Our robotics club needs a small combat robot for the 200 g antweight class: a drum spinner with wedges in front. Members will build about ten a year to fight at our own events and to take away to others. Everything that goes into the arena has to weigh 200 g or less. With the weapon locked, it has to fit our charging boxes, which are 130 x 120 x 60 mm inside. We already own the packs: two-cell lithium polymer, 7.4 V, 250 mAh, 38 x 21.5 x 12 mm, with a three-way balance plug at 2.5 mm pitch. I want to charge them without opening the robot, and one charge has to last a three-minute fight.

It should do at least 1.5 m/s, drive off with a 200 g opponent sitting on the wedges, and keep driving when it lands upside down. Size the weapon for a hit that would throw a 200 g robot at 3 m/s within 2 ms. It will also get rammed into the arena wall at full speed, so it has to live through that. Things will break anyway, and a broken weapon must come out between fights with hand tools. The event rules want a power switch we can reach from outside, a power light that shows either way up, a weapon that is locked whenever it's out of the arena, and all drives dead if the radio signal drops.

Our workshop has a lathe, a small mill, a laser cutter, filament and resin printers, a wood router, a sheet bender, a soldering bench and gear for casting resins and rubbers. Outside firms can do circuit boards, sheet metal, castings, mouldings, springs and heat treatment for us.

## Design

**What a hit and a wall amount to**

Throwing 0.2 kg at 3 m/s within 2 ms takes 0.2 × 3 / 0.002 = 300 N at a tooth. On a full pack the drum can throw at 3.9 m/s, though, so its parts have to bear 0.2 × 3.9 / 0.002 = 390 N. The drum's front face moves up, so the opponent pushes the drum down. For the wall, 0.2 kg at 1.9 m/s stopped in about 2.5 ms gives 150 N, or 75 N on each wedge; on a full pack it is 75 × 8.4 / 7.4 = 85 N. An opponent sitting on the wedges adds 2 N. Every gram counts against the 200 g, so mass settles most of the choices below.

**Two wheels and two forks, usable on either side**

Four driven wheels would grip better. Two more gearmotors alone weigh 19 g, though, and the estimate for this layout is 194 g, which leaves 6 g at best. So the robot stands on two rear wheels and on the tips of two fixed forks, and steers by difference in wheel speed.

The wheels are 47 mm across, with their axis 23.5 mm above the floor. The body runs from 8 mm to the lid's top at 38 mm, so the tyres reach past it on both sides. Upside down, once the balance plug has a place inside, the robot rests on its tyres and on the cheeks' rounded brows, about 42 mm up. A tooth then clears the floor by about 1.6 mm.

**The motor goes inside the drum**

A motor in the bay with a belt to the drum is the obvious alternative. A 23 mm motor would take 23 of the bay's 51 mm of depth, a pulley would take length from the drum, and the belt would need an opening in the bulkhead. A frameless outrunner in the drum's left end saves that room and needs only a 2 mm notch there for its wires. Its 23 x 8 mm magnet ring is bonded into the drum, and its 18 mm stator is pressed onto a fixed axle. At 3,000 rpm per volt and 7.4 V it runs free at 22,200 rpm; a winding of 2,300 would throw an opponent at only 2.6 m/s. The weapon controller's current limit is set to 8 A, since the 200 g leave no room for a bigger fuse, switch or controller. Peak torque is then 0.023 N m.

The drum is 28 mm in diameter and 57 mm long. Four M6 x 8 button-head screws, fitted for a fight, serve as teeth and form their own thread in 5.3 mm sockets. Two stand on each side, so the rows balance. Inside, a tube on two webs carries two 686 bearings, 42.5 mm apart between centres. A hit on the outer tooth, 8.7 mm from the right bearing's centre, puts 390 × 33.8 / 42.5 = 310 N on that bearing, against a static rating of 440 N.

**An axle that drops in from above**

The axle is worst loaded when the inner tooth hits. The left bearing then takes 240 N, and the axle's left end reacts with 185 N at a lever of 19.5 mm. Over the drilled 6 mm section that is 185 × 19.5 / 20.6 = 175 MPa. Aluminium 7075-T6 yields at nearly three times that. Steel would be stiffer, but the same axle would weigh 17 g instead of 6 g, and the 11 g aren't there.

Each end lies in a slot in the tub that is open at the top. Hits press it onto the slot's floor, and the lid's ears close the slot above. The slots lean back by 8 degrees, because upright ones would break out ahead of the ears through the curved nose. Two flats in the left slot hold the stator against its torque. An M3 screw through each cheek pulls the nose against the axle's end, so the axle ties both noses together.

**Cheeks that carry the forks and shield the wheels**

Forks could be printed as one with the tub. The tub prints floor down in 0.25 mm layers, so a 0.67 mm tip would be two or three layers, and one broken fork would scrap the whole body. Separate cheeks print flat, with the layers running along the fork. They are 10 mm thick, which shields the 8 mm wheels from the front across their width, up to about 40 mm.

At the tip, 85 N over about 5 mm² is 17 MPa of plain compression, which solid ABS, yielding at about 40 MPa, bears. Each cheek has three M3 screws and a dowel, and a rib on the tub 0.2 mm behind it catches it in a crash. The fork touches the floor only over its first 3 mm. An opponent sits behind that contact, so part of its weight goes to the tyres.

**Driving with an opponent aboard**

The gearmotors are 51.45:1 and turn at 770 rpm at 7.4 V. With 47 mm tyres that is π × 0.047 × 770 / 60 = 1.9 m/s.

With 200 g on the forks, I estimate 1.35 N on the tyres and 2.5 N on the fork tips, which drag with about 0.75 N. Silicone tyres with a friction of 0.8 pull 1.35 × 0.8 = 1.1 N. Each wheel needs 0.375 N × 23.5 mm = 0.009 N m, against 0.027 N m rated. The tyres slip long before the motors reach their 0.11 N m stall torque, which spares the gears.

Each gearbox stands in a close sleeve in the tub that takes the wheel's tilting load. Two M1.6 screws hold it by its face.

**What ten a year asks of the shapes**

No injection mould pays at ten a year, and members must be able to remake a broken piece. Tub, cheeks, lid, drum, hubs and lock are therefore printed solid in ABS. Thick walls are pocketed down to skins of about 1.5 mm with ribs and bosses. Where a print isn't accurate enough, it is finished by cutting: the drum's bearing and ring seats are bored in one chucking, and the hubs' D-bores are broached. The tyres are cast in silicone round lugs on the hubs. The axle is turned, and its flats are milled.

**Power, wires and the event's rules**

The drum is held to 8 A, and on a full pack the two stalled gearmotors draw 2.24 A each, 12.5 A in all. A 15 A fuse and a 15 A rocker switch carry that, and the pack gives 11 A continuously and 22 A in bursts. Reversing both wheels at once takes 4.2 A each, 16.4 A in all, but only for an instant, too short to blow the fuse. Fuse, switch, lights, most of the plugs and the bought drive controller sit on one board, which saves loose wiring. The battery and weapon plugs are of opposite sex, so they can't be swapped.

The pack lies in its own pocket between two 9 mm foam pads squeezed to 7.25 mm, which leaves it room to swell. Its balance plug comes out through a window in the lid. The switch sits just under another window, within a fingertip's reach. One light shows in the lid and another through the floor. The three phase wires lie in a notch at the top of the bulkhead. No wire crosses a turning joint.

A square pin through the right cheek and the tub enters the drum's end and locks it.

**Assembly, and repair between fights**

1. Melt the inserts into the tub.
2. Build the drum on its axle, balance it and drop it in.
3. Fit the cheeks and the axle screws.
4. Fit the receiver, gearmotors, board and weapon controller.
5. Fit the weapon lock, so that the drum can't start under someone's hands, and only then the battery, the wheels and the lid.

To swap the weapon, switch off, take out four lid screws, pull the battery plug and only then draw the lock. Take out two axle screws, pull the phase plug and lift the drum out whole. The cheeks stay on. A gearmotor takes longer, because its wheel is bonded to the shaft and has to be warmed off, and the board has to come out too, as its switch is in the way.

**Check against the brief**

The model below doesn't yet have a place inside for the balance plug, which holds up its release.

- **Mass, 200 g:** to be weighed. The estimate is 194 g. A stricter tally with wire, solder and teeth, but without the lock, comes to 199 to 200 g, so longer teeth are out, and the weight of whatever holds the balance plug has to be saved elsewhere.
- **Charging box, 130 x 120 x 60 mm:** met, at 115 x 106 x 52 mm with the lock in and the balance plug standing up.
- **Ten a year:** met; the only tooling is a small casting mould for the tyres and a broach for the hubs.
- **1.5 m/s:** met by calculation, at 1.9 m/s free; even the 0.009 N m of drag with an opponent aboard, out of 0.11 N m, leaves 1.7 m/s.
- **Driving off with 200 g on the wedges:** to be tested; 1.1 N of pull against 0.75 N of drag is a modest margin.
- **Driving upside down:** missed so far, since the loose balance plug stands 5 mm above the tyres. Taped on top of the lid, the plug's unfused leads could be cut and shorted by an opponent and set the pack alight. It has to be tucked in under the lid; room for it and its slack leads, and a way to hold it there, have still to be worked out. Only then can the driving be tested. Upside down, the drum strikes downward.
- **300 N hit:** bearings and axle hold by calculation; the printed drum is to be tested, and at 390 N, since it can throw at 3.4 × 8.4 / 7.4 = 3.9 m/s on a full pack. The 0.3 mm air gap may close by about 0.17 mm at 300 N and 0.22 mm at 390 N. The 0.08 mm then left has to cover the run-out of ring and stator, which must be measured before release.
- **A throw at 3 m/s:** to be tested. About 37 g of drum and teeth at a mean radius of 12 mm, stopped dead from 22,200 rpm, gives some 0.69 N s at the tooth, or 3.4 m/s, less what drag takes. For 3 m/s the drum has to turn at 22,200 × 3 / 3.4 = 19,600 rpm, so drag may cost it 12% of its speed.
- **Wall at full speed:** to be tested, and on a full pack; 17 MPa at the fork tip.
- **Three-minute fight:** to be tested. The pack allows 5 A on average. With a winding of 2,300 rpm per volt the drum would take about 1 A at speed; with this one it takes up to 1 × (3,000 / 2,300)³ = 2.2 A.
- **The club's pack, charged with the lid on:** met with a charger that charges through the balance plug, since the pack's main plug is under the lid. The balance plug's place inside must still let it out through the window.
- **Weapon out with hand tools:** met, with six screws and two plugs to undo, by screwdriver and hex keys.
- **Switch, lights and weapon lock:** met; the rocker's middle lies 2.5 mm below the lid's top in an 18 x 13 mm window, a light shows on either side, and the lock reaches 5.5 mm into the drum.
- **Drives dead on signal loss:** to be tested in a closed box. The drum has no brake and coasts.

Two more points stay open. The gearmotors are rated for 6 V and run at 7.4 V, which will shorten their life; a running test has to show by how much before release. The pack has no protection chip and relies on the fuse and the controllers' low-voltage cut-offs, none of which guards it while it charges. The club has yet to confirm that it uses a balancing charger.

design.py (build123d, millimetres) builds the pieces and their assembly, and ends with product, the parts list, where each made piece names the folder of its shop programs. Its other words: bodies: what moves as one, the first standing still; joins: how the copies of a body hold; joints: a tree, each at 0 in the pose drawn; holds_by: the pair that keeps a setting, or hand, or load; loose: taken away before the rest moves; flexible: thin and springy; rolls: how it runs on the floor; cables: drawn only; order: each copy with the way it comes from, and how far; show: about six seconds of the product at work; along: threaded on before the wire is fixed; in_place: wound, tied or threaded where it sits; carries: the load of its use; yearly: how many are made in a year; spec: the ratings, loads, sizes and flows of such a product; drives: what moves each axis; tools: tool points with their payload; tolerances: datums, sizes and fits that matter, by piece. Part 1 of 2:

FILE: design.py
"""PB, a 200 g antweight combat robot: two driven wheels, two forks and a drum with an outrunner built into it.

x runs across (the robot's left is +x), y toward the rear from under the drum's axis, z up from the floor.
"""
import math

from build123d import *


# Axes
DRUM_Z = 22
WHEEL_Y = 60
WHEEL_D = 47
WHEEL_Z = WHEEL_D / 2
LEAD_IN = 0.3
SIDES = (1, -1)

# Holes for screws, and for heat-set inserts as (diameter, depth)
M1_6_CLEAR, M3_CLEAR = 1.8, 3.4
M2_INSERT, M3_INSERT = (3, 3.5), (4, 5)
PILOT = (2.4, 8.25)  # the front lid screws form their own thread

# Tub
TUB_HALF = 40
TUB_BOTTOM = 8
TUB_TOP = 36.5
TUB_REAR, TUB_CORNER = 75, 3
STOP_Y, STOP = 32.7, (1, 2.5)  # a rib stands proud behind each cheek and stops it in a blow
NOSE = 11
CHIN = [(-4, TUB_BOTTOM), (-8, 13)]  # the nose is bevelled underneath
GAP_HALF = 32  # the drum's room between the noses
BULKHEAD_Y, BULKHEAD_T = 17.5, 1.6
SWING_R = 20.5  # clears teeth on a circle of 38
FLOOR, WALL, SIDE_WALL = 1, 1.6, 1.2  # wheels and cheeks shield the side walls
FLOOR_Z = TUB_BOTTOM + FLOOR
BAY_FRONT, BAY_REAR, BAY_HALF = SWING_R + BULKHEAD_T, TUB_REAR - WALL, TUB_HALF - SIDE_WALL
SHOULDER_Y = 29  # the side walls are thick up to here
PHASE_Z, PHASE_NOTCH = 28, (2, 11)  # the outrunner's leads are laid in from above, and the lid shuts them in
PHASE_X = GAP_HALF - PHASE_NOTCH[0] / 2
SLOT_DEPTH, SLOT_LEAN, SLOT_PLAY = 4, 8, 0.2  # the axle drops into two slots, which the lid's ears cover
# The thick walls are pocketed behind the cheeks
NOSE_POCKET = [(-3.3, 9.5), (25, 9.5), (25, 26), (27.6, 28.6), (27.6, 35), (0, 35), (-6.5, 29.5), (-9.4, 22), (-6.8, 13.8)]
NOSE_SKIN, AXLE_BOSS, INSERT_BOSS, PILOT_BOSS = 1.4, 11, 7.5, (9, 9.5)

# Cheeks
CHEEK_T = 10
CHEEK_BEVEL = 2.5
CHEEK_NOSE = (-13, 23)
CHEEK_BROW, BROW_R = (-6, 42.7), 9
CHEEK_REAR, REAR_TOP, REAR_BOTTOM, REAR_R = 32.5, 35.5, 7, 4
HEEL_Y = 5
TOE_Y, HEEL_LIFT = -28, 1  # the sole rises behind the fork's tip, so that a load on the fork presses the tyres down too
FORK_ROOT = (-9, 9)
FORK_POINT, FORK_TIP = -33, -31.2
CHEEK_SCREWS = [(14, DRUM_Z + 7.5), (14, DRUM_Z - 7.5), (25, DRUM_Z)]
CHEEK_BORE_D, CHEEK_BORE, AXIS_BORE = 6, 5.5, 8
DOWEL_AT, DOWEL_D, DOWEL_L, DOWEL_PRESS = (17, 19.5), 2, 14, 0.03
DOWEL_HOLE = (2.3, 4.5)  # in the tub; a lying hole prints small, which leaves a push fit
# The inner face is pocketed where the tub and the drum hide it
CHEEK_POCKET = [(-3, 8.5), (4, 3.5), (30, 9.7), (30, 32.5), (18, 35), (0, 35), (-6.5, 30), (-9, 22), (-7, 14)]
CHEEK_SKIN, CHEEK_BOSS, RIB = 1.5, 8, 1.2
CHEEK_RIBS = (0, 14)

# Lid
LID_T = 1.5
LID_TOP = TUB_TOP + LID_T
LID_HALF = 39.7
EAR_Y = -1.5
NOTCH_HALF, NOTCH_Y, NOTCH_R = 31.5, 17, 3
SWITCH_Y = 66.5
SWITCH_WINDOW = (18, 13)
CHARGE_AT, CHARGE_WINDOW = (31.5, 37), (9, 16)
LID_SCREW_X, FRONT_SCREW_Y, REAR_SCREW_Y = 35.5, 9.7, 67.5
FRONT_SCREW_PROUD = 1
LID_TAB, LID_TABS_Y, LID_TABS_X = (6, 1.6, 1.5), 59, 26  # tabs that locate the lid in the bay
LABEL, LABEL_Y = (26, 21.5, 0.1), 31

# Drum
DRUM_D, DRUM_L, DRUM_X = 28, 57, -30.5
DRUM_TURN = 7
SOCKET_AT, SOCKET_PITCH = 11.2, 17.5
SOCKET_TOP, SOCKET_BOSS, SOCKET_FLARE = 14.8, 10.6, 30
SOCKET_D = 5.3  # an M6 x 8 button head, fitted as a tooth for a fight, forms its own thread here
MOUTH = 0.7  # the chamfer at the motor's end
# Inside, a tube carries both bearings on two webs; air passes the motor through the channels beside it
DRUM_WALL, DRUM_WEB, SOCKET_POST = 1.8, 2, 9.5
FOOT_R, FOOT_L, FOOT_FLARE = 9.5, 5, 20  # from this radius inward each socket's post flares into the tube
TUBE_D, TUBE_END, TUBE_BORE = 14.8, 16.6, 12.2
ROTOR_PLAY, ROTOR_LEDGE = 0.1, 0.6  # the bond line and the stop of the magnet ring
BEARING_BORE, BEARING_D, BEARING_W = 6, 13, 5  # shielded ball bearing 686: static rating 440 N, of which a 390 N hit asks 310
BEARING_PRESS = 0.05
TUBE_L = 47.5

# Frameless outrunner 1806
ROTOR_D, ROTOR_L, ROTOR_WALL = 23, 8, 0.8
STATOR_D, STATOR_L, STATOR_BORE = 18, 6, 8
AIR_GAP, COIL_R, COIL_END = 0.3, 6.7, 1.5
MOTOR_X = DRUM_X + DRUM_L - ROTOR_L / 2

# Fixed axle through drum and stator, measured from its right end
AXLE_HALF = GAP_HALF + SLOT_DEPTH
AXLE_L = 2 * AXLE_HALF
AXLE_PLAY, STATOR_PRESS = 0.02, 0.03
AXLE_SHOULDER = AXLE_HALF + DRUM_X + TUBE_L  # meets the left bearing's inner ring only
COLLAR_AT, COLLAR_D, COLLAR_L = AXLE_HALF + MOTOR_X + STATOR_L / 2, 9.5, 1
FLATS_L = SLOT_DEPTH + 0.5  # two flats in the left slot take the stator's torque
AXLE_THREAD, AXLE_DRILL, THREAD_DEPTH, DRILL_DEPTH = 3, 2.5, 7.5, 28  # drilled deep for lightness
THRUST_D, END_PLAY = 8.2, 0.4  # a boss on the right nose meets the right bearing's inner ring only

# Weapon lock: a square pin through the right cheek and the tub into a notch in the drum's end
LOCK_AT, LOCK_W, LOCK_PLAY, LOCK_BOSS, LOCK_NOTCH = (10.1, DRUM_Z), 3, 0.3, 6.8, 4
LOCK_L, LOCK_FLAG = 25, (12, 6)
LOCK_SLIT, LOCK_BOW_AT, LOCK_BOW = (1.2, 19), 13, 0.2  # its two thin bows are drawn free; the tub's hole squeezes each by LOCK_BOW

# Wheels
WHEEL_W = 8
HUB_R = 19
LUGS, LUG_NECK, LUG_HEAD, LUG_UNDER, LUG_R = 8, 3, 7.5, 20.6, 22
HUB_HOLES, HUB_HOLE_D, HUB_HOLE_R = 6, 2.5, 11.5
TYRE_EDGE = 1
WHEEL_TURN = {1: -70, -1: 10}
HUB_PLAY = 0.02  # the bond line on the largest shaft; the D-bore slides on as far as the end of the shaft's flat
RIDGE_R, RIDGE_TOP = 20, 1  # a ridge round the middle of the rim holds the tyre sideways
HUB_RECESS, HUB_NOSE = (19, 2), 4.8  # the inner face clears the gearbox's screws
HUB_SKIN, HUB_RIM, HUB_BOSS, HUB_RIB = 0.8, 0.9, 7, 0.9  # each hole leads into a cell between two spokes

# N20 gearmotor: face 12 x 10, 3 mm D-shaft
FACE_X = 40.5
GEARBOX_W, GEARBOX_H, GEARBOX_L, CAN_L = 12, 10, 9, 15
PLATE_T, PLATES = 0.8, (0, -5.2, -8.2)
FACE_THREAD, FACE_PITCH = 1.6, 9
SHAFT_D, SHAFT_FLAT, SHAFT_L, FLAT_FROM = 3, 2.5, 9.27, 1.2
BORE_R, BORE_FLAT = (SHAFT_D + HUB_PLAY) / 2, SHAFT_FLAT - (SHAFT_D - HUB_PLAY) / 2  # the hub's bore, from its axis
BUSH_D, BUSH_L = 3.9, 0.6
TAB_PITCH, TAB_L = 7, 2
# It stands on edge in a close sleeve, and is screwed by its face to a pad on the tub's side
SLEEVE_PLAY, SLEEVE_ROOF, SLEEVE_WALL = 0.25, 1.5, 1.2
SLEEVE_Z = WHEEL_Z + SLEEVE_PLAY / 2  # it lies on the sleeve's floor, with one layer of room for the roof to sag
SLEEVE_X = FACE_X - GEARBOX_L - 0.5
FACE_WALL, FACE_PAD = 1.2, 17
FACE_SCREWS = [(WHEEL_Y, WHEEL_Z + way * FACE_PITCH / 2) for way in SIDES]

# The battery lies flat in a pocket of its own, with foam all round
PACK, PACK_PLAY, PACK_WALL, PACK_RIM = (38, 21.5, 12), 1.1, 1.2, 30
PACK_AT = (PACK[0] / 2 + PACK_PLAY - BAY_HALF, 41.7)
PACK_FLOOR_Z = FLOOR_Z + 1  # the floor is twice as thick under it
PACK_Z = (PACK_FLOOR_Z + TUB_TOP) / 2
PACK_GAP = 12  # the way out for its leads
PACK_END = PACK_AT[0] + PACK[0] / 2
PAD_T, PAD_R, PAD_RIM = 9, 1, 5.5  # soft polyurethane, squeezed by a fifth: it keeps the pack 7 mm from floor and lid, and lets it swell
WRAP_T = 1.5

# Drive board
BOARD_T, BOARD_Z = 1, 12.5
BOARD_TOP = BOARD_Z + BOARD_T
BOARD_OUTLINE = [(3.2, 29.8), (38.3, 29.8), (38.3, 53.3), (17.5, 53.3), (9, 61.8), (9, 71), (-9, 71), (-9, 55.3), (3.2, 55.3)]
BOARD_R = 1
BOARD_SCREWS, BOARD_HOLE, POST_D = [(7, 40.8), (35.2, 33), (-5.5, 58.8)], 2.2, 6
BOARD_RESTS, REST_D = [(24.5, 51.3), (36, 51), (0, 69.5)], 3
# Series: pitch, hole in the board, length beyond the pins, front, back, height, height with the plug in
JST_XH = (2.5, 1, 4.9, -3.4, 2.35, 7, 9.8)
JST_ZH = (1.5, 0.73, 3, -2.2, 1.3, 4.5, 5.6)
XT30 = (5, 1.8, 5.2, -2.6, 2.6, 9.2, 13.7)
MR30 = (3.5, 1.8, 5, -2.6, 2.6, 9.2, 13.7)
CUP_D, CUP, SHRINK_L = 2.4, 1.5, 3  # solder cups on the power plugs, and the heat-shrink over them
# Connector: series, ways, middle of its pins, turn
CONNECTORS = {
    "J1": (XT30, 2, (9.2, 48.6), 180),
    "J2": (XT30, 2, (9.2, 33), 180),
    "J4": (JST_XH, 2, (29.6, 50.8), 0),
    "J5": (JST_XH, 2, (19.4, 50.8), 0),
    "J6": (JST_ZH, 5, (35.6, 42), 90),
    "J7": (JST_ZH, 3, (19.5, 32.3), 180),
}
PIN_PITCH, PIN_TAIL = 2.54, BOARD_T + 1.5
# The wheels' controller stands on its pins: a row of six for supply and motors, and one of four for the receiver
CONTROLLER, CONTROLLER_AT, CONTROLLER_LIFT, CONTROLLER_HOLE = (18, 12, 1), (24.5, 41), 2.5, 1.2
CONTROLLER_PINS = [((k - 2.5) * PIN_PITCH, y) for y, places in ((4.5, range(6)), (-4.5, range(2, 6))) for k in places]
# The power light stands on a spacer in the charge window; a second shines through the floor when the robot is on its back
LIGHT_AT, LIGHT_SPACER, LIGHT_HOLE = (29.3, 32.6), (4, 17), 0.9
LIGHT_PINS = [(way * PIN_PITCH / 2, 0) for way in SIDES]
FLOOR_LIGHT, FLOOR_LIGHT_D = (20.5, 40.5), 4

# Slim rocker switch, soldered to the board between two guides on the tub's rear wall; only its top comes into sight
SWITCH_BODY, SWITCH_FLANGE = (18.7, 6.5, 14), (21, 9.5, 1.5)
SWITCH_LEG, SWITCH_PIN, SWITCH_HOLE = (0.8, 4.8, 5), 1.6, 2
SWITCH_PINS = [(way * 3.5, 0) for way in SIDES]
SWITCH_Z = BOARD_TOP + SWITCH_LEG[2] + SWITCH_BODY[2]
SWITCH_PLAY, GUIDE_Y, GUIDE_TOP = 0.4, 66, 26
ROCKER, ROCKER_TILT = (14, 5, 2), 12

# Bought electronics on foam tape
TAPE = (16, 10, 1)
ESC, ESC_X, ESC_Z = (23, 12, 4.5), -10.5, 29.6
ESC_Y = BAY_FRONT + TAPE[2] + ESC[2] / 2
RECEIVER, RECEIVER_X, RECEIVER_Z = (17, 11, 4), 20.5, 24

# Balance plug, JST XH with three ways
XH_PITCH, XH_BODY, XH_FLANGE = 2.5, (7.4, 4.2, 7.6), 9.8
XH_AT, XH_WAY, XH_ROW = (36, 43.6, 45), (0.76, 0.3, 0.57), (-0.2, 0.95, -0.24)

DOWN = (Align.CENTER, Align.CENTER, Align.MAX)
UP = (Align.CENTER, Align.CENTER, Align.MIN)


def seat(d, depth, lead=LEAD_IN):
    """A bore with a lead-in, sunk from each active place."""
    Cylinder(d / 2, depth, align=DOWN, mode=Mode.SUBTRACT)
    Cone(d / 2, d / 2 + lead, lead, align=DOWN, mode=Mode.SUBTRACT)


def block(x0, x1, y0, y1, z0, z1, mode=Mode.ADD):
    """A box between two corners."""
    with Locations(((x0 + x1) / 2, (y0 + y1) / 2, (z0 + z1) / 2)):
        Box(abs(x1 - x0), abs(y1 - y0), abs(z1 - z0), mode=mode)


def outward(side, x, y, z):
    """A place on the robot's left (1) or right (-1), its z pointing out and its y up."""
    return Location(Plane((side * x, y, z), x_dir=(0, side, 0), z_dir=(side, 0, 0)))


def polar(radius, angle):
    return radius * math.cos(math.radians(angle)), radius * math.sin(math.radians(angle))


def row(series, ways):
    """The pins of a connector along its own x."""
    return [((k - (ways - 1) / 2) * series[0], 0) for k in range(ways)]


def on_board(name):
    _, _, (x, y), turn = CONNECTORS[name]
    return Location((x, y, BOARD_TOP), (0, 0, turn))


def pins(name):
    """Where a connector's pins stand on the board, from pin 1."""
    series, ways, (x, y), turn = CONNECTORS[name]
    return [(x + polar(u, turn)[0], y + polar(u, turn)[1]) for u, _ in row(series, ways)]


# Made pieces


def nose_pockets(side):
    """The cells between the bosses of a thick side wall"""
    with BuildSketch() as cells:
        Polygon(*NOSE_POCKET, align=None)
        fillet(cells.vertices(), 2)
        with Locations((0, DRUM_Z)):
            Circle(AXLE_BOSS / 2, mode=Mode.SUBTRACT)
            Rectangle(BEARING_BORE + 2 * WALL, TUB_TOP, rotation=-SLOT_LEAN, align=(Align.CENTER, Align.MIN), mode=Mode.SUBTRACT)
            Rectangle(2 * SHOULDER_Y, RIB, mode=Mode.SUBTRACT)
        with Locations([(y, DRUM_Z) for y in CHEEK_RIBS]):
            Rectangle(RIB, 2 * DRUM_Z, mode=Mode.SUBTRACT)
        with Locations(CHEEK_SCREWS):
            Circle(INSERT_BOSS / 2, mode=Mode.SUBTRACT)
        with Locations(DOWEL_AT):
            Circle(1.25 * DOWEL_D, mode=Mode.SUBTRACT)
        with Locations((FRONT_SCREW_Y, TUB_TOP)):
            Rectangle(*PILOT_BOSS, align=(Align.CENTER, Align.MAX), mode=Mode.SUBTRACT)
        if side < 0:
            with Locations((0, LOCK_AT[1] - LOCK_BOSS / 2 - 1)):
                Rectangle(CHEEK_RIBS[1], TUB_TOP, align=Align.MIN, mode=Mode.SUBTRACT)
    return [Plane.YZ.offset(side * TUB_HALF) * cell for cell in cells.faces() if cell.area > 15]


def make_tub():
    wall = TUB_HALF - GAP_HALF
    with BuildPart() as tub:
        with BuildSketch(Plane.YZ):
            with BuildLine():
                Polyline((0, TUB_TOP), (TUB_REAR, TUB_TOP), (TUB_REAR, TUB_BOTTOM), *CHIN)
                ThreePointArc(CHIN[-1], (-NOSE, DRUM_Z), (0, TUB_TOP))
            make_face()
        extrude(amount=TUB_HALF, both=True)
        fillet(tub.edges().filter_by(Axis.Z).group_by(Axis.Y)[-1], TUB_CORNER)
        block(-TUB_HALF - STOP[0], TUB_HALF + STOP[0], STOP_Y, STOP_Y + STOP[1], TUB_BOTTOM, TUB_TOP)
        # Room for the drum, with a hollow in the bulkhead for its teeth
        with BuildSketch(Plane.YZ):
            with Locations((BULKHEAD_Y, DRUM_Z)):
                Rectangle(2 * SWING_R, 2 * SWING_R, align=(Align.MAX, Align.CENTER))
            with Locations((0, DRUM_Z)):
                Circle(SWING_R)
        extrude(amount=GAP_HALF, both=True, mode=Mode.SUBTRACT)
        # Bay; its front follows the bulkhead's hollow
        half = [(GAP_HALF, BAY_FRONT), (GAP_HALF, SHOULDER_Y), (BAY_HALF, SHOULDER_Y), (BAY_HALF, BAY_REAR - 1), (BAY_HALF - 1, BAY_REAR)]
        with BuildSketch(Plane.XY.offset(FLOOR_Z)):
            Polygon(*half, *[(-x, y) for x, y in half[::-1]], align=None)
        extrude(amount=TUB_TOP, mode=Mode.SUBTRACT)
        with BuildSketch(Plane.YZ):
            with Locations((BULKHEAD_Y + BULKHEAD_T, FLOOR_Z)):
                Rectangle(wall / 2, TUB_TOP, align=Align.MIN)
            with Locations((0, DRUM_Z)):
                Circle(BAY_FRONT - 0.1, mode=Mode.SUBTRACT)
        extrude(amount=GAP_HALF, both=True, mode=Mode.SUBTRACT)
        # Flat for the weapon controller's tape
        block(ESC_X - TAPE[0] / 2, ESC_X + TAPE[0] / 2, SWING_R + 0.2, BAY_FRONT, DRUM_Z, ESC_Z)
        block(ESC_X - TAPE[0] / 2, ESC_X + TAPE[0] / 2, BULKHEAD_Y + BULKHEAD_T, BAY_FRONT, ESC_Z, ESC_Z + TAPE[1] / 2 + 0.4)
        # Battery pocket
        with Locations((*PACK_AT, FLOOR_Z)):
            Box(PACK[0] + 2 * (PACK_PLAY + PACK_WALL), PACK[1] + 2 * (PACK_PLAY + PACK_WALL), PACK_RIM - FLOOR_Z, align=UP)
        with Locations((*PACK_AT, PACK_FLOOR_Z)):
            Box(PACK[0] + 2 * PACK_PLAY, PACK[1] + 2 * PACK_PLAY, PACK_RIM, align=UP, mode=Mode.SUBTRACT)
        with Locations((PACK_END, PACK_AT[1], PACK_Z - PACK[2] / 2)):
            Box(2 * (PACK_PLAY + PACK_WALL), PACK_GAP, PACK_RIM, align=UP, mode=Mode.SUBTRACT)
        # Sleeves that hold the gearboxes and shut in their gears, and the pads for their screws
        width, height = GEARBOX_H + SLEEVE_PLAY, GEARBOX_W + SLEEVE_PLAY
        low, roof = SLEEVE_Z - height / 2 - SLEEVE_ROOF, SLEEVE_Z + height / 2 + SLEEVE_ROOF
        pad_x = FACE_X + FACE_WALL
        for side in SIDES:
            block(side * SLEEVE_X, side * BAY_HALF, WHEEL_Y - width / 2 - SLEEVE_WALL, WHEEL_Y + width / 2 + SLEEVE_WALL, FLOOR_Z, roof)
            with BuildSketch(Plane.YZ.offset(side * SLEEVE_X)) as arch:
                with Locations((WHEEL_Y, FLOOR_Z)):
                    Rectangle(width, low - FLOOR_Z, align=(Align.CENTER, Align.MIN))
                chamfer(arch.vertices().group_by(Axis.Y)[-1], SLEEVE_ROOF)
            extrude(amount=side * (BAY_HALF - SLEEVE_X), mode=Mode.SUBTRACT)
            with Locations(outward(side, pad_x, WHEEL_Y, WHEEL_Z)):
                Cone(FACE_PAD / 2 + pad_x - TUB_HALF, FACE_PAD / 2, pad_x - TUB_HALF, align=DOWN)
                Cylinder(HUB_NOSE / 2 + 0.4, FACE_WALL - BUSH_L, align=DOWN, mode=Mode.SUBTRACT)
                Cylinder((BUSH_D + SLEEVE_PLAY) / 2, FACE_WALL, align=DOWN, mode=Mode.SUBTRACT)
            with Locations([outward(side, pad_x, *at) for at in FACE_SCREWS]):
                Cylinder(M1_6_CLEAR / 2, FACE_WALL, align=DOWN, mode=Mode.SUBTRACT)
            with BuildSketch(Plane(outward(side, SLEEVE_X, WHEEL_Y, SLEEVE_Z))) as sleeve:
                Rectangle(width, height)
            extrude(sleeve.sketch, amount=FACE_X - SLEEVE_X, mode=Mode.SUBTRACT)
            with BuildSketch(Plane(outward(side, SLEEVE_X, WHEEL_Y, SLEEVE_Z))):
                Rectangle(width + 2 * LEAD_IN, height + 2 * LEAD_IN)
            extrude(amount=LEAD_IN, taper=45, mode=Mode.SUBTRACT)
            # Boss for the rear lid screw, from the sleeve's roof to the rear wall
            block(side * (LID_SCREW_X - INSERT_BOSS / 2), side * BAY_HALF, REAR_SCREW_Y - INSERT_BOSS / 2, BAY_REAR, roof - 1, TUB_TOP)
            # Guide for the switch
            guide_x = (SWITCH_BODY[0] + SWITCH_PLAY) / 2
            block(side * guide_x, side * (guide_x + RIB), GUIDE_Y, BAY_REAR, FLOOR_Z, GUIDE_TOP)
        # Posts for the board, and the hole for its lower light
        with BuildSketch(Plane.XY.offset(FLOOR_Z)):
            with Locations(BOARD_SCREWS):
                Circle(POST_D / 2)
            with Locations(BOARD_RESTS):
                Circle(REST_D / 2)
        extrude(amount=BOARD_Z - FLOOR_Z)
        with Locations([(x, y, BOARD_Z) for x, y in BOARD_SCREWS]):
            seat(*M2_INSERT)
        with Locations((*FLOOR_LIGHT, FLOOR_Z)):
            Cylinder(FLOOR_LIGHT_D / 2, FLOOR, align=DOWN, mode=Mode.SUBTRACT)
        # Lid screws
        with Locations([(side * LID_SCREW_X, FRONT_SCREW_Y, TUB_TOP) for side in SIDES]):
            seat(*PILOT)
        with Locations([(side * LID_SCREW_X, REAR_SCREW_Y, TUB_TOP) for side in SIDES]):
            seat(*M3_INSERT)
        # Inserts and dowels for the cheeks, and pockets between them
        with Locations([outward(side, TUB_HALF, *at) for side in SIDES for at in CHEEK_SCREWS]):
            seat(*M3_INSERT)
        with Locations([outward(side, TUB_HALF, *DOWEL_AT) for side in SIDES]):
            seat(*DOWEL_HOLE)
        for side in SIDES:
            extrude(nose_pockets(side), amount=wall - NOSE_SKIN, dir=(-side, 0, 0), mode=Mode.SUBTRACT)
        # Slots on whose floors the axle's ends bear, and the holes for its screws
        thrust = GAP_HALF + DRUM_X - END_PLAY
        with Locations(outward(1, -GAP_HALF, 0, DRUM_Z)):
            Cone(THRUST_D / 2 + thrust, THRUST_D / 2, thrust, align=UP)
        for side, end_d in zip(SIDES, (STATOR_BORE + STATOR_PRESS, BEARING_BORE)):
            with BuildSketch(Plane.YZ.offset(side * AXLE_HALF)):
                with Locations(Location((0, DRUM_Z), -SLOT_LEAN)):
                    with Locations((0, SLOT_PLAY / 2)):
                        Circle((end_d + SLOT_PLAY) / 2)
                        Rectangle(end_d + SLOT_PLAY, TUB_TOP, align=(Align.CENTER, Align.MIN))
                    if side > 0:
                        Rectangle(BEARING_BORE + SLOT_PLAY, 2 * TUB_TOP, mode=Mode.INTERSECT)
            extrude(amount=-side * (SLOT_DEPTH + thrust), mode=Mode.SUBTRACT)
            with Locations(outward(side, TUB_HALF, 0, DRUM_Z)):
                seat(M3_CLEAR, wall - SLOT_DEPTH)
        # The way for the outrunner's leads on the left, and for the lock on the right
        block(GAP_HALF - PHASE_NOTCH[0], GAP_HALF, BULKHEAD_Y, BAY_FRONT, TUB_TOP - PHASE_NOTCH[1], TUB_TOP, Mode.SUBTRACT)
        with Locations(outward(-1, TUB_HALF, *LOCK_AT)):
            Box(LOCK_W + LOCK_PLAY, LOCK_W + LOCK_PLAY, wall, align=DOWN, mode=Mode.SUBTRACT)
    return tub.part


def make_left_cheek():
    with BuildPart() as cheek:
        with BuildSketch() as profile:
            with BuildLine():
                Polyline(FORK_ROOT, (FORK_POINT, 0), (HEEL_Y, 0), (CHEEK_REAR, REAR_BOTTOM), (CHEEK_REAR, REAR_TOP), CHEEK_BROW)
                ThreePointArc(CHEEK_BROW, CHEEK_NOSE, FORK_ROOT)
            make_face()
            fillet(profile.vertices().group_by(Axis.X)[-1], REAR_R)
            fillet(profile.vertices().sort_by(Axis.Y)[-1], BROW_R)
        extrude(amount=CHEEK_T)
        chamfer(cheek.faces().sort_by(Axis.Z)[-1].edges(), CHEEK_BEVEL)
        split(bisect_by=Plane.YZ.offset(FORK_TIP))
        with BuildSketch():
            Polygon((TOE_Y, 0), (CHEEK_REAR, 0), (CHEEK_REAR, HEEL_LIFT), (HEEL_Y, HEEL_LIFT), align=None)
        extrude(amount=CHEEK_T, mode=Mode.SUBTRACT)
        with BuildSketch() as pocket:
            Polygon(*CHEEK_POCKET, align=None)
            fillet(pocket.vertices(), 2)
            with Locations((0, DRUM_Z), *CHEEK_SCREWS):
                Circle(CHEEK_BOSS / 2, mode=Mode.SUBTRACT)
            with Locations(DOWEL_AT):
                Circle(1.5 * DOWEL_D, mode=Mode.SUBTRACT)
            with Locations((0, DRUM_Z)):
                Rectangle(2 * CHEEK_REAR, RIB, mode=Mode.SUBTRACT)
            with Locations([(y, DRUM_Z) for y in CHEEK_RIBS]):
                Rectangle(RIB, 2 * DRUM_Z, mode=Mode.SUBTRACT)
        extrude(pocket.faces().filter_by(lambda cell: cell.area > 20), amount=CHEEK_T - CHEEK_SKIN, dir=(0, 0, 1), mode=Mode.SUBTRACT)
        with Locations((0, DRUM_Z, CHEEK_T)):
            CounterBoreHole(M3_CLEAR / 2, CHEEK_BORE_D / 2, AXIS_BORE)
        with Locations([(*at, CHEEK_T) for at in CHEEK_SCREWS]):
            CounterBoreHole(M3_CLEAR / 2, CHEEK_BORE_D / 2, CHEEK_BORE)
        with Locations(Location((*DOWEL_AT, 0), (180, 0, 0))):
            seat(DOWEL_D - DOWEL_PRESS, CHEEK_T)
    return cheek.part


def make_right_cheek():
    with BuildPart() as cheek:
        mirror(make_left_cheek(), about=Plane.YZ)
        # Guide for the weapon lock
        with Locations((-LOCK_AT[0], LOCK_AT[1])):
            Box(LOCK_BOSS, LOCK_BOSS, CHEEK_T - CHEEK_SKIN, align=UP)
            Box(LOCK_W + 2 * LOCK_PLAY, LOCK_W + 2 * LOCK_PLAY, CHEEK_T, align=UP, mode=Mode.SUBTRACT)
    return cheek.part


def make_lid():
    with BuildPart() as lid:
        with BuildSketch() as plan:
            with Locations((0, EAR_Y)):
                Rectangle(2 * LID_HALF, TUB_REAR - EAR_Y, align=(Align.CENTER, Align.MIN))
            fillet(plan.vertices().group_by(Axis.Y)[-1], 2)
            RectangleRounded(2 * NOTCH_HALF, 2 * NOTCH_Y, NOTCH_R, mode=Mode.SUBTRACT)
            with Locations((0, SWITCH_Y)):
                Rectangle(*SWITCH_WINDOW, mode=Mode.SUBTRACT)
            with Locations(CHARGE_AT):
                Rectangle(*CHARGE_WINDOW, mode=Mode.SUBTRACT)
        extrude(amount=LID_T)
        with Locations([(side * LID_SCREW_X, FRONT_SCREW_Y, LID_T) for side in SIDES]):
            CounterSinkHole(M3_CLEAR / 2, 3 - FRONT_SCREW_PROUD, counter_sink_angle=90)
        with Locations([(side * LID_SCREW_X, REAR_SCREW_Y, LID_T) for side in SIDES]):
            Hole(M3_CLEAR / 2)
        inset = 0.2 + LID_TAB[1] / 2
        with BuildSketch():
            with Locations([(side * LID_TABS_X, BAY_REAR - inset) for side in SIDES]):
                Rectangle(*LID_TAB[:2])
            with Locations([(side * (BAY_HALF - inset), LID_TABS_Y) for side in SIDES]):
                Rectangle(*LID_TAB[:2], rotation=90)
        extrude(amount=-LID_TAB[2])
        chamfer(lid.edges().group_by(Axis.Z)[0], LEAD_IN)
    return lid.part


def make_drum():
    outer, inner, ring = DRUM_D / 2, DRUM_D / 2 - DRUM_WALL, (ROTOR_D + ROTOR_PLAY) / 2
    ledge, floor, flare = ring - ROTOR_LEDGE, DRUM_L - ROTOR_L, (TUBE_END - TUBE_D) / 2
    collar, rise = TUBE_L - BEARING_W - 1, SOCKET_TOP - inner
    with BuildPart() as drum:
        # Shell, with the magnet ring's seat at its left end
        with BuildSketch(Plane.XZ):
            Polygon((inner, 0), (outer - 0.4, 0), (outer, 0.4), (outer, DRUM_L), (ring + MOUTH, DRUM_L), (ring, DRUM_L - MOUTH), (ring, floor),
                    (ledge, floor), (ledge, floor - 1), (inner, floor - 1 - (inner - ledge)), align=None)
        revolve(axis=Axis.Z)
        # Tube and webs
        with BuildSketch(Plane.XZ):
            Polygon((0, 0), (TUBE_END / 2, 0), (TUBE_END / 2, SOCKET_AT), (TUBE_D / 2, SOCKET_AT + flare), (TUBE_D / 2, collar - flare), (TUBE_END / 2, collar),
                    (TUBE_END / 2, TUBE_L), (0, TUBE_L), align=None)
        revolve(axis=Axis.Z)
        Box(DRUM_WEB, DRUM_D - DRUM_WALL, TUBE_L, align=UP)
        # Two pairs of short spokes brace each bearing across the webs; the lock goes in between either pair at the right end
        with Locations([Location((0, 0, z), -DRUM_TURN) for z in (0, collar)]):
            with GridLocations(0, LOCK_NOTCH + RIB, 1, 2):
                Box(DRUM_D - 2, RIB, BEARING_W + 1, align=UP)
        # Two rows of sockets; the second balances the first
        sockets = [Plane((0, way * SOCKET_TOP, SOCKET_AT + k * SOCKET_PITCH), z_dir=(0, way, 0)) for way in SIDES for k in range(2)]
        with Locations(sockets):
            Cone(SOCKET_BOSS / 2 + rise * math.tan(math.radians(SOCKET_FLARE)), SOCKET_BOSS / 2, rise, align=DOWN)
            Cylinder(SOCKET_POST / 2, SOCKET_TOP, align=DOWN)
            with Locations((0, 0, FOOT_R - SOCKET_TOP)):
                Cone(SOCKET_POST / 2 + FOOT_L * math.tan(math.radians(FOOT_FLARE)), SOCKET_POST / 2, FOOT_L, align=DOWN)
            seat(SOCKET_D, SOCKET_TOP, 0.2)
        # Bore, and a bearing's seat at each end of it
        Hole(TUBE_BORE / 2)
        with Locations(Rotation(180, 0, 0), Pos(0, 0, TUBE_L)):
            seat(BEARING_D - BEARING_PRESS, BEARING_W)
    return drum.part


def hub_outline():
    """The disc with its T-shaped lugs, round which the tyre is cast."""
    with BuildSketch() as outline:
        with PolarLocations(LUG_R, LUGS):
            Rectangle(LUG_R - HUB_R, LUG_HEAD, align=(Align.MAX, Align.CENTER))
        Circle(LUG_R, mode=Mode.INTERSECT)
        Circle(LUG_UNDER, mode=Mode.SUBTRACT)
        with PolarLocations((HUB_R + LUG_UNDER) / 2, LUGS):
            Rectangle(LUG_R - HUB_R, LUG_NECK)
        Circle(HUB_R)
    return outline.sketch


def hub_body():
    """The hub's outside: its outline, and the ridge round the middle of its rim."""
    foot = RIDGE_TOP / 2 + RIDGE_R - HUB_R
    with BuildPart() as body:
        extrude(hub_outline(), amount=WHEEL_W)
        with BuildSketch(Plane.XZ):
            with Locations((0, WHEEL_W / 2)):
                Polygon((0, -foot), (HUB_R, -foot), (RIDGE_R, -RIDGE_TOP / 2), (RIDGE_R, RIDGE_TOP / 2), (HUB_R, foot), (0, foot), align=None)
        revolve(axis=Axis.Z)
    return body.part


def hub_bore():
    """The section of the gearmotor's D-shaft, with the bond line."""
    with BuildSketch() as bore:
        Circle(BORE_R)
        with Locations((BORE_FLAT, 0)):
            Rectangle(SHAFT_D, 2 * SHAFT_D, align=(Align.MIN, Align.CENTER), mode=Mode.SUBTRACT)
    return bore.sketch


def make_hub():
    with BuildPart() as hub:
        add(hub_body())
        with BuildSketch(Plane.XY.offset(HUB_SKIN)):
            Circle(HUB_R - HUB_RIM)
            Circle(HUB_BOSS / 2, mode=Mode.SUBTRACT)
            with PolarLocations(HUB_R / 2, HUB_HOLES, start_angle=180 / HUB_HOLES):
                Rectangle(HUB_R, HUB_RIB, mode=Mode.SUBTRACT)
        extrude(amount=WHEEL_W - 2 * HUB_SKIN, mode=Mode.SUBTRACT)
        with Locations((0, 0, WHEEL_W)):
            with PolarLocations(HUB_HOLE_R, HUB_HOLES):
                Hole(HUB_HOLE_D / 2, depth=HUB_SKIN)
        Cylinder(HUB_RECESS[0] / 2 + HUB_RIB, HUB_RECESS[1] + HUB_SKIN, align=UP)
        with BuildSketch():
            Circle(HUB_RECESS[0] / 2)
            Circle(HUB_NOSE / 2, mode=Mode.SUBTRACT)
        extrude(amount=HUB_RECESS[1], mode=Mode.SUBTRACT)
        # The lead-in spares the flat, whose end is the stop
        Cone(BORE_R + LEAD_IN, BORE_R, LEAD_IN, align=UP, mode=Mode.SUBTRACT)
        block(BORE_FLAT, BORE_R + LEAD_IN, -BORE_R, BORE_R, 0, LEAD_IN)
        extrude(hub_bore(), amount=WHEEL_W, mode=Mode.SUBTRACT)
    return hub.part


def make_tyre():
    with BuildPart() as tyre:
        Cylinder(WHEEL_D / 2, WHEEL_W, align=UP)
        fillet(tyre.edges().filter_by(GeomType.CIRCLE), TYRE_EDGE)
        add(hub_body(), mode=Mode.SUBTRACT)
    return tyre.part


def make_drum_axle():
    """Carries both bearings and the stator, and ties the tub's noses together"""
    journal, thick, collar_end = (BEARING_BORE - AXLE_PLAY) / 2, (STATOR_BORE + STATOR_PRESS) / 2, COLLAR_AT + COLLAR_L
    with BuildPart() as axle:
        with BuildSketch(Plane.XZ) as half:
            Polygon((0, 0), (journal, 0), (journal, AXLE_SHOULDER), (thick, AXLE_SHOULDER), (thick, COLLAR_AT), (COLLAR_D / 2, COLLAR_AT),
                    (COLLAR_D / 2, collar_end), (thick, collar_end), (thick, AXLE_L), (0, AXLE_L), align=None)
            chamfer([half.vertices().sort_by_distance(at)[0] for at in ((journal, 0), (thick, AXLE_SHOULDER), (thick, AXLE_L))], LEAD_IN)
        revolve(axis=Axis.Z)
        for way in SIDES:
            block(way * BEARING_BORE / 2, way * COLLAR_D, -COLLAR_D, COLLAR_D, AXLE_L - FLATS_L, AXLE_L, Mode.SUBTRACT)
        for end in (Rotation(180, 0, 0), Pos(0, 0, AXLE_L)):
            with Locations(end):
                Cylinder(AXLE_THREAD / 2, THREAD_DEPTH, align=DOWN, mode=Mode.SUBTRACT)
                Cylinder(AXLE_DRILL / 2, DRILL_DEPTH, align=DOWN, mode=Mode.SUBTRACT)
                with Locations((0, 0, -DRILL_DEPTH)):
                    Cone(0, AXLE_DRILL / 2, AXLE_DRILL / 2 / math.tan(math.radians(59)), align=DOWN, mode=Mode.SUBTRACT)
    return axle.part


def make_weapon_lock():
    """Stays in whenever the robot is outside the arena"""
    half, bow = LOCK_W / 2, (LOCK_W + LOCK_PLAY) / 2 + LOCK_BOW
    side = [(half - 0.7, LOCK_L), (half, LOCK_L - 2), (half, LOCK_BOW_AT + 3), (bow, LOCK_BOW_AT + 1), (bow, LOCK_BOW_AT - 1), (half, LOCK_BOW_AT - 3), (half, 0)]
    with BuildPart() as lock:
        with BuildSketch():
            Polygon(*side[::-1], *[(-x, y) for x, y in side], align=None)
            RectangleRounded(*LOCK_FLAG, 2, align=(Align.CENTER, Align.MAX))
            with Locations((0, LOCK_BOW_AT)):
                SlotOverall(*LOCK_SLIT[::-1], rotation=90, mode=Mode.SUBTRACT)
        extrude(amount=half, both=True)
    return lock.part


def make_battery_pad():
    with BuildPart() as pad:
        with BuildSketch():
            RectangleRounded(PACK[0], PACK[1], PAD_R)
            RectangleRounded(PACK[0] - 2 * PAD_RIM, PACK[1] - 2 * PAD_RIM, PAD_R, mode=Mode.SUBTRACT)
        extrude(amount=PAD_T)
    return pad.part


def make_drive_board():
    with BuildPart() as board:
        with BuildSketch() as plan:
            Polygon(*BOARD_OUTLINE, align=None)
            fillet(plan.vertices(), BOARD_R)
            with Locations(BOARD_SCREWS):
                Circle(BOARD_HOLE / 2, mode=Mode.SUBTRACT)
            for name, (series, *_) in CONNECTORS.items():
                with Locations(pins(name)):
                    Circle(series[1] / 2, mode=Mode.SUBTRACT)
            for at, places, hole in ((CONTROLLER_AT, CONTROLLER_PINS, CONTROLLER_HOLE), (LIGHT_AT, LIGHT_PINS, LIGHT_HOLE), ((0, SWITCH_Y), SWITCH_PINS, SWITCH_HOLE)):
                with Locations(at):
                    with Locations(places):
                        Circle(hole / 2, mode=Mode.SUBTRACT)
        extrude(amount=BOARD_T)
    return board.part


# Bought pieces


def make_motor_stator():
    """Laminations with twelve teeth"""
    with BuildPart() as stator:
        with BuildSketch():
            Circle(STATOR_D / 2)
            Circle(STATOR_D / 2 - 0.7, mode=Mode.SUBTRACT)
            with PolarLocations(STATOR_D / 2, 12, start_angle=15):
                Rectangle(2, 1, mode=Mode.SUBTRACT)
            with PolarLocations(6.5, 12):
                Rectangle(4, 1)
            Circle(STATOR_BORE / 2 + 1.2)
            Circle(STATOR_BORE / 2, mode=Mode.SUBTRACT)
        extrude(amount=STATOR_L / 2, both=True)
    return stator.part


def make_motor_winding():
    with BuildPart() as winding:
        with PolarLocations(COIL_R, 12):
            Box(2.8, 2.5, STATOR_L + 2 * COIL_END)
        fillet(winding.edges().filter_by(lambda edge: abs(edge.length - 2.8) < 0.01), 0.9)
        with PolarLocations(COIL_R, 12):
            Box(3, 1, STATOR_L, mode=Mode.SUBTRACT)
        # The links between the coils
        with BuildSketch(Plane.XY.offset(STATOR_L / 2 + 0.4)):
            Circle(6.2)
            Circle(5.2, mode=Mode.SUBTRACT)
        extrude(amount=0.8)
    return winding.part


def make_motor_rotor():
    """A steel ring with fourteen magnets"""
    with BuildPart() as rotor:
        Cylinder(ROTOR_D / 2, ROTOR_L)
        Hole(ROTOR_D / 2 - ROTOR_WALL)
        with PolarLocations(STATOR_D / 2 + AIR_GAP, 14):
            Box(1.5, 3.4, STATOR_L + 1, align=(Align.MIN, Align.CENTER, Align.CENTER))
    return rotor.part


def make_gearbox():
    """Three plates on two posts, and the lay gears as plain discs"""
    with BuildPart() as gearbox:
        for z in PLATES:
            with BuildSketch(Plane.XY.offset(z)):
                RectangleRounded(GEARBOX_W, GEARBOX_H, 0.6)
            extrude(amount=-PLATE_T)
        Cylinder(BUSH_D / 2, BUSH_L, align=UP)
        with Locations((3.8, 3), (-3.8, -3)):
            Cylinder(1.2, GEARBOX_L, align=DOWN)
        with Locations((3.2, -2.2), (-3.2, 2.2)):
            Cylinder(0.5, GEARBOX_L, align=DOWN)
        for x, y, z, d, width in ((3.2, -2.2, -1, 1.9, 2.2), (3.2, -2.2, -3.2, 4.6, 0.9), (-3.2, 2.2, -3.2, 2.2, 1.8), (-3.2, 2.2, -6.3, 5, 0.7), (3.2, -2.2, -7.2, 5, 0.7)):
            with Locations((x, y, z)):
                Cylinder(d / 2, width, align=DOWN)
        with Locations((0, 0, BUSH_L)):
            Cylinder(SHAFT_D / 2 + 0.025, BUSH_L - PLATES[1] + PLATE_T, align=DOWN, mode=Mode.SUBTRACT)
        with GridLocations(FACE_PITCH, 0, 2, 1):
            Cylinder(FACE_THREAD / 2, PLATE_T, align=DOWN, mode=Mode.SUBTRACT)
    return gearbox.part


def make_motor_can():
    with BuildPart() as can:
        with BuildSketch():
            Circle(GEARBOX_W / 2)
            Rectangle(GEARBOX_W + 1, GEARBOX_H, mode=Mode.INTERSECT)
        extrude(amount=-CAN_L)
        with Locations((0, 0, -CAN_L)):
            Cylinder(2.5, 1.2, align=DOWN)
            with GridLocations(TAB_PITCH, 0, 2, 1):
                Box(0.3, 1.5, TAB_L, align=DOWN)
    return can.part


def make_output_shaft():
    with BuildPart() as shaft:
        with Locations((0, 0, SHAFT_L)):
            Cylinder(SHAFT_D / 2, SHAFT_L - PLATES[1] + PLATE_T, align=DOWN)
        chamfer(shaft.edges().group_by(Axis.Z)[-1], LEAD_IN)
        block(SHAFT_FLAT - SHAFT_D / 2, SHAFT_D, -SHAFT_D, SHAFT_D, FLAT_FROM, SHAFT_L, Mode.SUBTRACT)
        with Locations((0, 0, -PLATE_T - 0.1)):
            Cylinder(2.9, 2, align=DOWN)
    return shaft.part


def make_bearing_inner():
    with BuildPart() as ring:
        Cylinder(4.1, BEARING_W, align=UP)
        Hole(BEARING_BORE / 2)
    return ring.part


def make_bearing_outer():
    with BuildPart() as ring:
        Cylinder(BEARING_D / 2, BEARING_W, align=UP)
        chamfer(ring.edges().filter_by(GeomType.CIRCLE), 0.15)
        Hole(4.25)
    return ring.part


def make_battery():
    with BuildPart() as pack:
        Box(*PACK)
        fillet(pack.edges().filter_by(Axis.X), 1.5)
    return pack.part


def make_battery_wrap():
    """Foam tape round the pack's sides, open where its leads come out"""
    with BuildPart() as wrap:
        with BuildSketch():
            RectangleRounded(PACK[0] + 2 * WRAP_T, PACK[1] + 2 * WRAP_T, WRAP_T)
            Rectangle(*PACK[:2], mode=Mode.SUBTRACT)
            Rectangle(PACK[0], PACK_GAP, align=(Align.MIN, Align.CENTER), mode=Mode.SUBTRACT)
        extrude(amount=PACK[2] / 2, both=True)
    return wrap.part


def make_drive_controller():
    with BuildPart() as controller:
        with Locations((0, 0, CONTROLLER_LIFT)):
            Box(*CONTROLLER, align=UP)
        with Locations(CONTROLLER_PINS):
            Box(PIN_PITCH - 0.2, PIN_PITCH - 0.2, CONTROLLER_LIFT, align=UP)
            Cylinder(CONTROLLER_HOLE / 2 - 0.1, PIN_TAIL, align=DOWN)
        # A bridge for each motor, and the processor between them
        with Locations((0, 0, CONTROLLER_LIFT + CONTROLLER[2])):
            with GridLocations(11, 0, 2, 1):
                Box(5, 4, 1.5, align=UP)
            Box(3, 3, 0.9, align=UP)
    return controller.part


def make_power_light():
    with BuildPart() as light:
        Cylinder(1.5, LIGHT_SPACER[1] + 5.2, align=UP)
        fillet(light.edges().group_by(Axis.Z)[-1], 1.4)
        Cylinder(LIGHT_SPACER[0] / 2, LIGHT_SPACER[1] + 1, align=UP)
        with Locations(LIGHT_PINS):
            Box(0.5, 0.5, PIN_TAIL, align=DOWN)
    return light.part


def make_weapon_controller():
    with BuildPart() as esc:
        Box(*ESC, align=UP)
        fillet(esc.edges().filter_by(Axis.X), 0.9)
        with Locations([Location((ESC[0] / 2, y, ESC[2] / 2), (0, 90, 0)) for y, _ in row(MR30, 3)]):
            Cylinder(MR30[1] / 2, PIN_TAIL, align=DOWN, mode=Mode.SUBTRACT)
    return esc.part


def make_receiver():
    with BuildPart() as receiver:
        Box(RECEIVER[0], RECEIVER[1], 1, align=UP)
        block(-RECEIVER[0] / 2, -RECEIVER[0] / 2 + 3, -4, 4, 1, RECEIVER[2] - 1)
        block(-3.5, 3.5, -4.5, 4.5, 1, RECEIVER[2] - 1.5)
        block(4.5, 7.5, -2, 2, 1, RECEIVER[2])
    return receiver.part


def make_foam_tape():
    with BuildPart() as tape:
        Box(*TAPE, align=UP)
    return tape.part


def make_label():
    with BuildPart() as label:
        Box(*LABEL, align=UP)
    return label.part


def make_switch_body():
    with BuildPart() as body:
        Box(*SWITCH_BODY, align=DOWN)
        Box(*SWITCH_FLANGE, align=UP)
        with Locations((0, 0, -SWITCH_BODY[2])):
            with Locations(SWITCH_PINS):
                Box(*SWITCH_LEG, align=DOWN)
                Box(SWITCH_LEG[0], SWITCH_PIN, SWITCH_LEG[2] + PIN_TAIL, align=DOWN)
        block(-ROCKER[0] / 2 - 0.4, ROCKER[0] / 2 + 0.4, -ROCKER[1] / 2 - 0.1, ROCKER[1] / 2 + 0.1, -2.2, SWITCH_FLANGE[2], Mode.SUBTRACT)
        with Locations((0, 0, 1)):
            Cylinder(0.55, ROCKER[1] + 1.8, rotation=(90, 0, 0), mode=Mode.SUBTRACT)
    return body.part


def make_switch_rocker():
    half = ROCKER[0] / 2
    with BuildPart() as rocker:
        with BuildSketch(Plane.XZ):
            with BuildLine():
                Polyline((-half + 0.3, ROCKER[2] + 0.4), (-half, -1), (half, -1), (half - 0.3, ROCKER[2] + 0.4))
                ThreePointArc((half - 0.3, ROCKER[2] + 0.4), (0, ROCKER[2]), (-half + 0.3, ROCKER[2] + 0.4))
            make_face()
        extrude(amount=ROCKER[1] / 2, both=True)
        Cylinder(0.5, ROCKER[1] + 1.6, rotation=(90, 0, 0))
    return rocker.part


def shell_size(series, ways):
    pitch, _, ends, front, back, *_ = series
    return (ways - 1) * pitch + ends, back - front, (front + back) / 2


def socket(series, ways, pin_d):
    """A shrouded header; two cut corners key the plug."""
    length, width, middle = shell_size(series, ways)
    height = series[5]
    with BuildPart() as header:
        with BuildSketch():
            with Locations((0, middle)):
                RectangleRounded(length, width, 0.4)
        extrude(amount=height)
        with BuildSketch(Plane.XY.offset(height)) as mouth:
            with Locations((0, middle)):
                Rectangle(length - 1, width - 1)
            chamfer(mouth.vertices().group_by(Axis.X)[0], width / 6)
        extrude(amount=-0.7 * height, mode=Mode.SUBTRACT)
        with Locations(row(series, ways)):
            Cylinder(pin_d / 2, height - 1, align=UP)
            Cylinder(series[1] / 2 - 0.05, PIN_TAIL, align=DOWN)
    return header.part


def plug(series, ways, pin_d, cups=False):
    """The plug for such a header, drawn where it sits in it."""
    length, width, middle = shell_size(series, ways)
    height, mated = series[5:]
    with BuildPart() as housing:
        with BuildSketch(Plane.XY.offset(height)):
            with Locations((0, middle)):
                RectangleRounded(length, width, 0.4)
        extrude(amount=mated - height)
        with BuildSketch(Plane.XY.offset(height)) as nose:
            with Locations((0, middle)):
                Rectangle(length - 1, width - 1)
            chamfer(nose.vertices().group_by(Axis.X)[0], width / 6)
        extrude(amount=-0.7 * height + 0.2)
        chamfer(housing.edges().group_by(Axis.Z)[0], 0.2)
        with Locations(row(series, ways)):
            Cylinder(pin_d / 2, height - 0.5, align=UP, mode=Mode.SUBTRACT)
            if cups:
                with Locations((0, 0, mated)):
                    Cylinder(CUP_D / 2, CUP, align=UP)
    return housing.part


def make_heat_shrink():
    """Shrunk over a solder cup and the end of its lead"""
    inside = [(CUP_D / 2, 0), (CUP_D / 2, CUP), (0.85, CUP + 0.7), (0.85, SHRINK_L)]
    with BuildPart() as sleeve:
        with BuildSketch(Plane.XZ):
            Polygon(*[(r + 0.3, z) for r, z in inside], *inside[::-1], align=None)
        revolve(axis=Axis.Z)
    return sleeve.part


def make_balance_plug():
    width, thick, length = XH_BODY
    with BuildPart() as housing:
        Box(*XH_BODY, align=UP)
        Box(XH_FLANGE, thick + 0.6, 0.9, align=UP)
        with Locations((0, thick / 2, 1.8)):
            with GridLocations(2 * XH_PITCH - 0.6, 0, 2, 1):
                Box(0.8, 1.8, length - 2.3, align=UP)
        with GridLocations(XH_PITCH, 0, 3, 1):
            with Locations((0, -1.1, length)):
                Box(0.9, 0.9, 4, align=DOWN, mode=Mode.SUBTRACT)
            with Locations((0, 0.8, length)):
                Box(1, 1.6, 2.5, align=DOWN, mode=Mode.SUBTRACT)
    return housing.part


def cap_screw(d, length, head_d, key):
    """ISO 4762"""
    with BuildPart() as screw:
        Cylinder(head_d / 2, d, align=UP)
        Cylinder(d / 2, length, align=DOWN)
        chamfer(screw.edges().group_by(Axis.Z)[-1] + screw.edges().group_by(Axis.Z)[0], d / 10)
        with BuildSketch(Plane.XY.offset(d)):
            RegularPolygon(key / 2, 6, major_radius=False)
        extrude(amount=-0.55 * d, mode=Mode.SUBTRACT)
    return screw.part


def button_screw(d, length):
    """ISO 7380"""
    rim, top = 0.95 * d, 0.55 * d
    with BuildPart() as screw:
        with BuildSketch(Plane.XZ):
            with BuildLine():
                Polyline((0.4 * d, top), (0, top), (0, -length), (0.4 * d, -length), (d / 2, d / 10 - length), (d / 2, 0), (rim, 0), (rim, d / 12))
                RadiusArc((rim, d / 12), (0.4 * d, top), -1.1 * d)
            make_face()
        revolve(axis=Axis.Z)
        with BuildSketch(Plane.XY.offset(top)):
            RegularPolygon(d / 3, 6, major_radius=False)
        extrude(amount=-0.35 * d, mode=Mode.SUBTRACT)
    return screw.part


def cross_recess(top, across, depth):
    """The two tapered slots of a cross recess."""
    with BuildPart() as recess:
        Box(across, across / 5, depth, align=DOWN)
        Box(across / 5, across, depth, align=DOWN)
        Cone(across / 6, across / 2, depth, align=DOWN, mode=Mode.INTERSECT)
    return Pos(0, 0, top) * recess.part


def make_front_lid_screw():
    with BuildPart() as screw:
        with BuildSketch(Plane.XZ):
            Polygon((0, -10), (0.1, -10), (1.5, -6.4), (1.5, -1.5), (2.85, -0.15), (2.85, 0), (0, 0), align=None)
        revolve(axis=Axis.Z)
        add(cross_recess(0, 3.4, 1.6), mode=Mode.SUBTRACT)
    return screw.part

def pan_screw(d, length):
    """ISO 7045"""
    with BuildPart() as screw:
        Cylinder(d, 0.8 * d, align=UP)
        fillet(screw.edges().group_by(Axis.Z)[-1], 0.4 * d)
        Cylinder(d / 2, length, align=DOWN)
        add(cross_recess(0.8 * d, 1.05 * d, 0.55 * d), mode=Mode.SUBTRACT)
    return screw.part


def insert(d, length):
    """Brass heat-set insert"""
    with BuildPart() as bush:
        Cylinder((d + 1) / 2, length, align=DOWN)
        Hole(d / 2)
    return bush.part


def make_dowel():
    """Its three swaged ridges, which bite into the cheek, are left off"""
    with BuildPart() as dowel:
        Cylinder(DOWEL_D / 2, DOWEL_L, align=UP)
        chamfer(dowel.edges().filter_by(GeomType.CIRCLE), 0.2)
    return dowel.part


# Places
DRUM_PLACE = outward(1, DRUM_X, 0, DRUM_Z) * Rotation(0, 0, DRUM_TURN)
BEARING_PLACES = [DRUM_PLACE * Pos(0, 0, z) for z in (TUBE_L - BEARING_W, 0)]
MOTOR_PLACE = outward(1, MOTOR_X, 0, DRUM_Z)
LOCK_PLACE = Location((-TUB_HALF - CHEEK_T, *LOCK_AT), (0, 0, -90))
GEARMOTOR_PLACES = [outward(side, FACE_X, WHEEL_Y, WHEEL_Z) * Rotation(0, 0, 90) for side in SIDES]
SHAFT_PLACES = [outward(side, FACE_X, WHEEL_Y, WHEEL_Z) * Rotation(0, 0, WHEEL_TURN[side]) for side in SIDES]
WHEEL_PLACES = [place * Pos(0, 0, FLAT_FROM) for place in SHAFT_PLACES]
ROCKER_AT = (0, SWITCH_Y, SWITCH_Z + 1)
RECEIVER_PLACE = Location((RECEIVER_X, BAY_REAR - TAPE[2], RECEIVER_Z), (90, 0, 0))
ESC_PLACE = Location((ESC_X, BAY_FRONT + TAPE[2], ESC_Z), (-90, 0, 0))
PHASE_PLACE = Location((ESC_X + ESC[0] / 2, ESC_Y, ESC_Z), (0, 90, 0))
POWER_PLUGS = [(on_board("J1"), XT30, 2), (on_board("J2"), XT30, 2), (PHASE_PLACE, MR30, 3)]
CUP_PLACES = [place * Pos(u, 0, series[6]) for place, series, ways in POWER_PLUGS for u, _ in row(series, ways)]
XH_PLANE = Plane(XH_AT, x_dir=Vector(XH_ROW).project_to_plane(Plane((0, 0, 0), z_dir=XH_WAY)), z_dir=XH_WAY)

if __name__ == "__main__":
    gearbox, can, shaft, hub, tyre = make_gearbox(), make_motor_can(), make_output_shaft(), make_hub(), make_tyre()
    front_screw, rear_screw, cheek_screw, axle_screw = make_front_lid_screw(), cap_screw(3, 6, 5.5, 2.5), button_screw(3, 8), button_screw(3, 12)
    gearbox_screw, board_screw, outer_ring, inner_ring = pan_screw(FACE_THREAD, 2), pan_screw(2, 4), make_bearing_outer(), make_bearing_inner()
    insert_m3, insert_m2, dowel, tape, pad, shrink = insert(3, 4), insert(2, 3), make_dowel(), make_foam_tape(), make_battery_pad(), make_heat_shrink()
    motor_socket, motor_plug, power_socket, power_plug = socket(JST_XH, 2, 0.6), plug(JST_XH, 2, 0.6), socket(XT30, 2, 2), plug(XT30, 2, 2, cups=True)
    assembly = Compound(children=[
        Location() * make_tub(),  # Tub-1
        outward(1, TUB_HALF, 0, 0) * make_left_cheek(),  # Left cheek-1
        outward(-1, TUB_HALF, 0, 0) * make_right_cheek(),  # Right cheek-1
        *[outward(side, TUB_HALF + CHEEK_T - CHEEK_BORE, *at) * cheek_screw for side in SIDES for at in CHEEK_SCREWS],  # Cheek screw
        *[outward(side, TUB_HALF, *at) * insert_m3 for side in SIDES for at in CHEEK_SCREWS],  # Insert M3
        *[outward(side, TUB_HALF + CHEEK_T - DOWEL_L, *DOWEL_AT) * dowel for side in SIDES],  # Dowel
        Pos(0, 0, TUB_TOP) * make_lid(),  # Lid-1
        Pos(0, LABEL_Y, LID_TOP) * make_label(),  # Entry label-1
        *[Pos(side * LID_SCREW_X, FRONT_SCREW_Y, LID_TOP + FRONT_SCREW_PROUD) * front_screw for side in SIDES],  # Front lid screw
        *[Pos(side * LID_SCREW_X, REAR_SCREW_Y, LID_TOP) * rear_screw for side in SIDES],  # Rear lid screw
        *[Pos(side * LID_SCREW_X, REAR_SCREW_Y, TUB_TOP) * insert_m3 for side in SIDES],  # Insert M3
        DRUM_PLACE * make_drum(),  # Drum-1
        MOTOR_PLACE * make_motor_stator(),  # Drum motor stator-1
        MOTOR_PLACE * make_motor_winding(),  # Drum motor winding-1
        MOTOR_PLACE * make_motor_rotor(),  # Drum motor rotor-1
        *[place * outer_ring for place in BEARING_PLACES],  # Bearing outer ring
        *[place * inner_ring for place in BEARING_PLACES],  # Bearing inner ring
        outward(1, -AXLE_HALF, 0, DRUM_Z) * Rotation(0, 0, -SLOT_LEAN) * make_drum_axle(),  # Drum axle-1
        *[outward(side, TUB_HALF + CHEEK_T - AXIS_BORE, 0, DRUM_Z) * axle_screw for side in SIDES],  # Axle screw
        LOCK_PLACE * make_weapon_lock(),  # Weapon lock-1
        *[place * gearbox for place in GEARMOTOR_PLACES],  # Gearbox
        *[place * Pos(0, 0, -GEARBOX_L) * can for place in GEARMOTOR_PLACES],  # Drive motor
        *[place * shaft for place in SHAFT_PLACES],  # Output shaft
        *[place * hub for place in WHEEL_PLACES],  # Wheel hub
        *[place * tyre for place in WHEEL_PLACES],  # Tyre
        *[outward(side, FACE_X + FACE_WALL, *at) * gearbox_screw for side in SIDES for at in FACE_SCREWS],  # Gearbox screw
        Pos(0, SWITCH_Y, SWITCH_Z) * make_switch_body(),  # Power switch-1
        Location(ROCKER_AT, (0, ROCKER_TILT, 0)) * make_switch_rocker(),  # Switch rocker-1
        Pos(0, 0, BOARD_Z) * make_drive_board(),  # Drive board-1
        *[Pos(x, y, BOARD_TOP) * board_screw for x, y in BOARD_SCREWS],  # Board screw
        *[Pos(x, y, BOARD_Z) * insert_m2 for x, y in BOARD_SCREWS],  # Insert M2
        Pos(*CONTROLLER_AT, BOARD_TOP) * make_drive_controller(),  # Drive controller-1
        Pos(*LIGHT_AT, BOARD_TOP) * make_power_light(),  # Power light-1
        on_board("J1") * power_socket,  # Battery socket-1
        on_board("J1") * power_plug,  # Battery plug-1
        on_board("J2") * power_socket,  # Weapon socket-1
        on_board("J2") * power_plug,  # Weapon plug-1
        *[on_board(name) * motor_socket for name in ("J4", "J5")],  # Motor socket
        *[on_board(name) * motor_plug for name in ("J4", "J5")],  # Motor plug
        on_board("J6") * socket(JST_ZH, 5, 0.5),  # Receiver socket-1
        on_board("J6") * plug(JST_ZH, 5, 0.5),  # Receiver plug-1
        on_board("J7") * socket(JST_ZH, 3, 0.5),  # Throttle socket-1
        on_board("J7") * plug(JST_ZH, 3, 0.5),  # Throttle plug-1
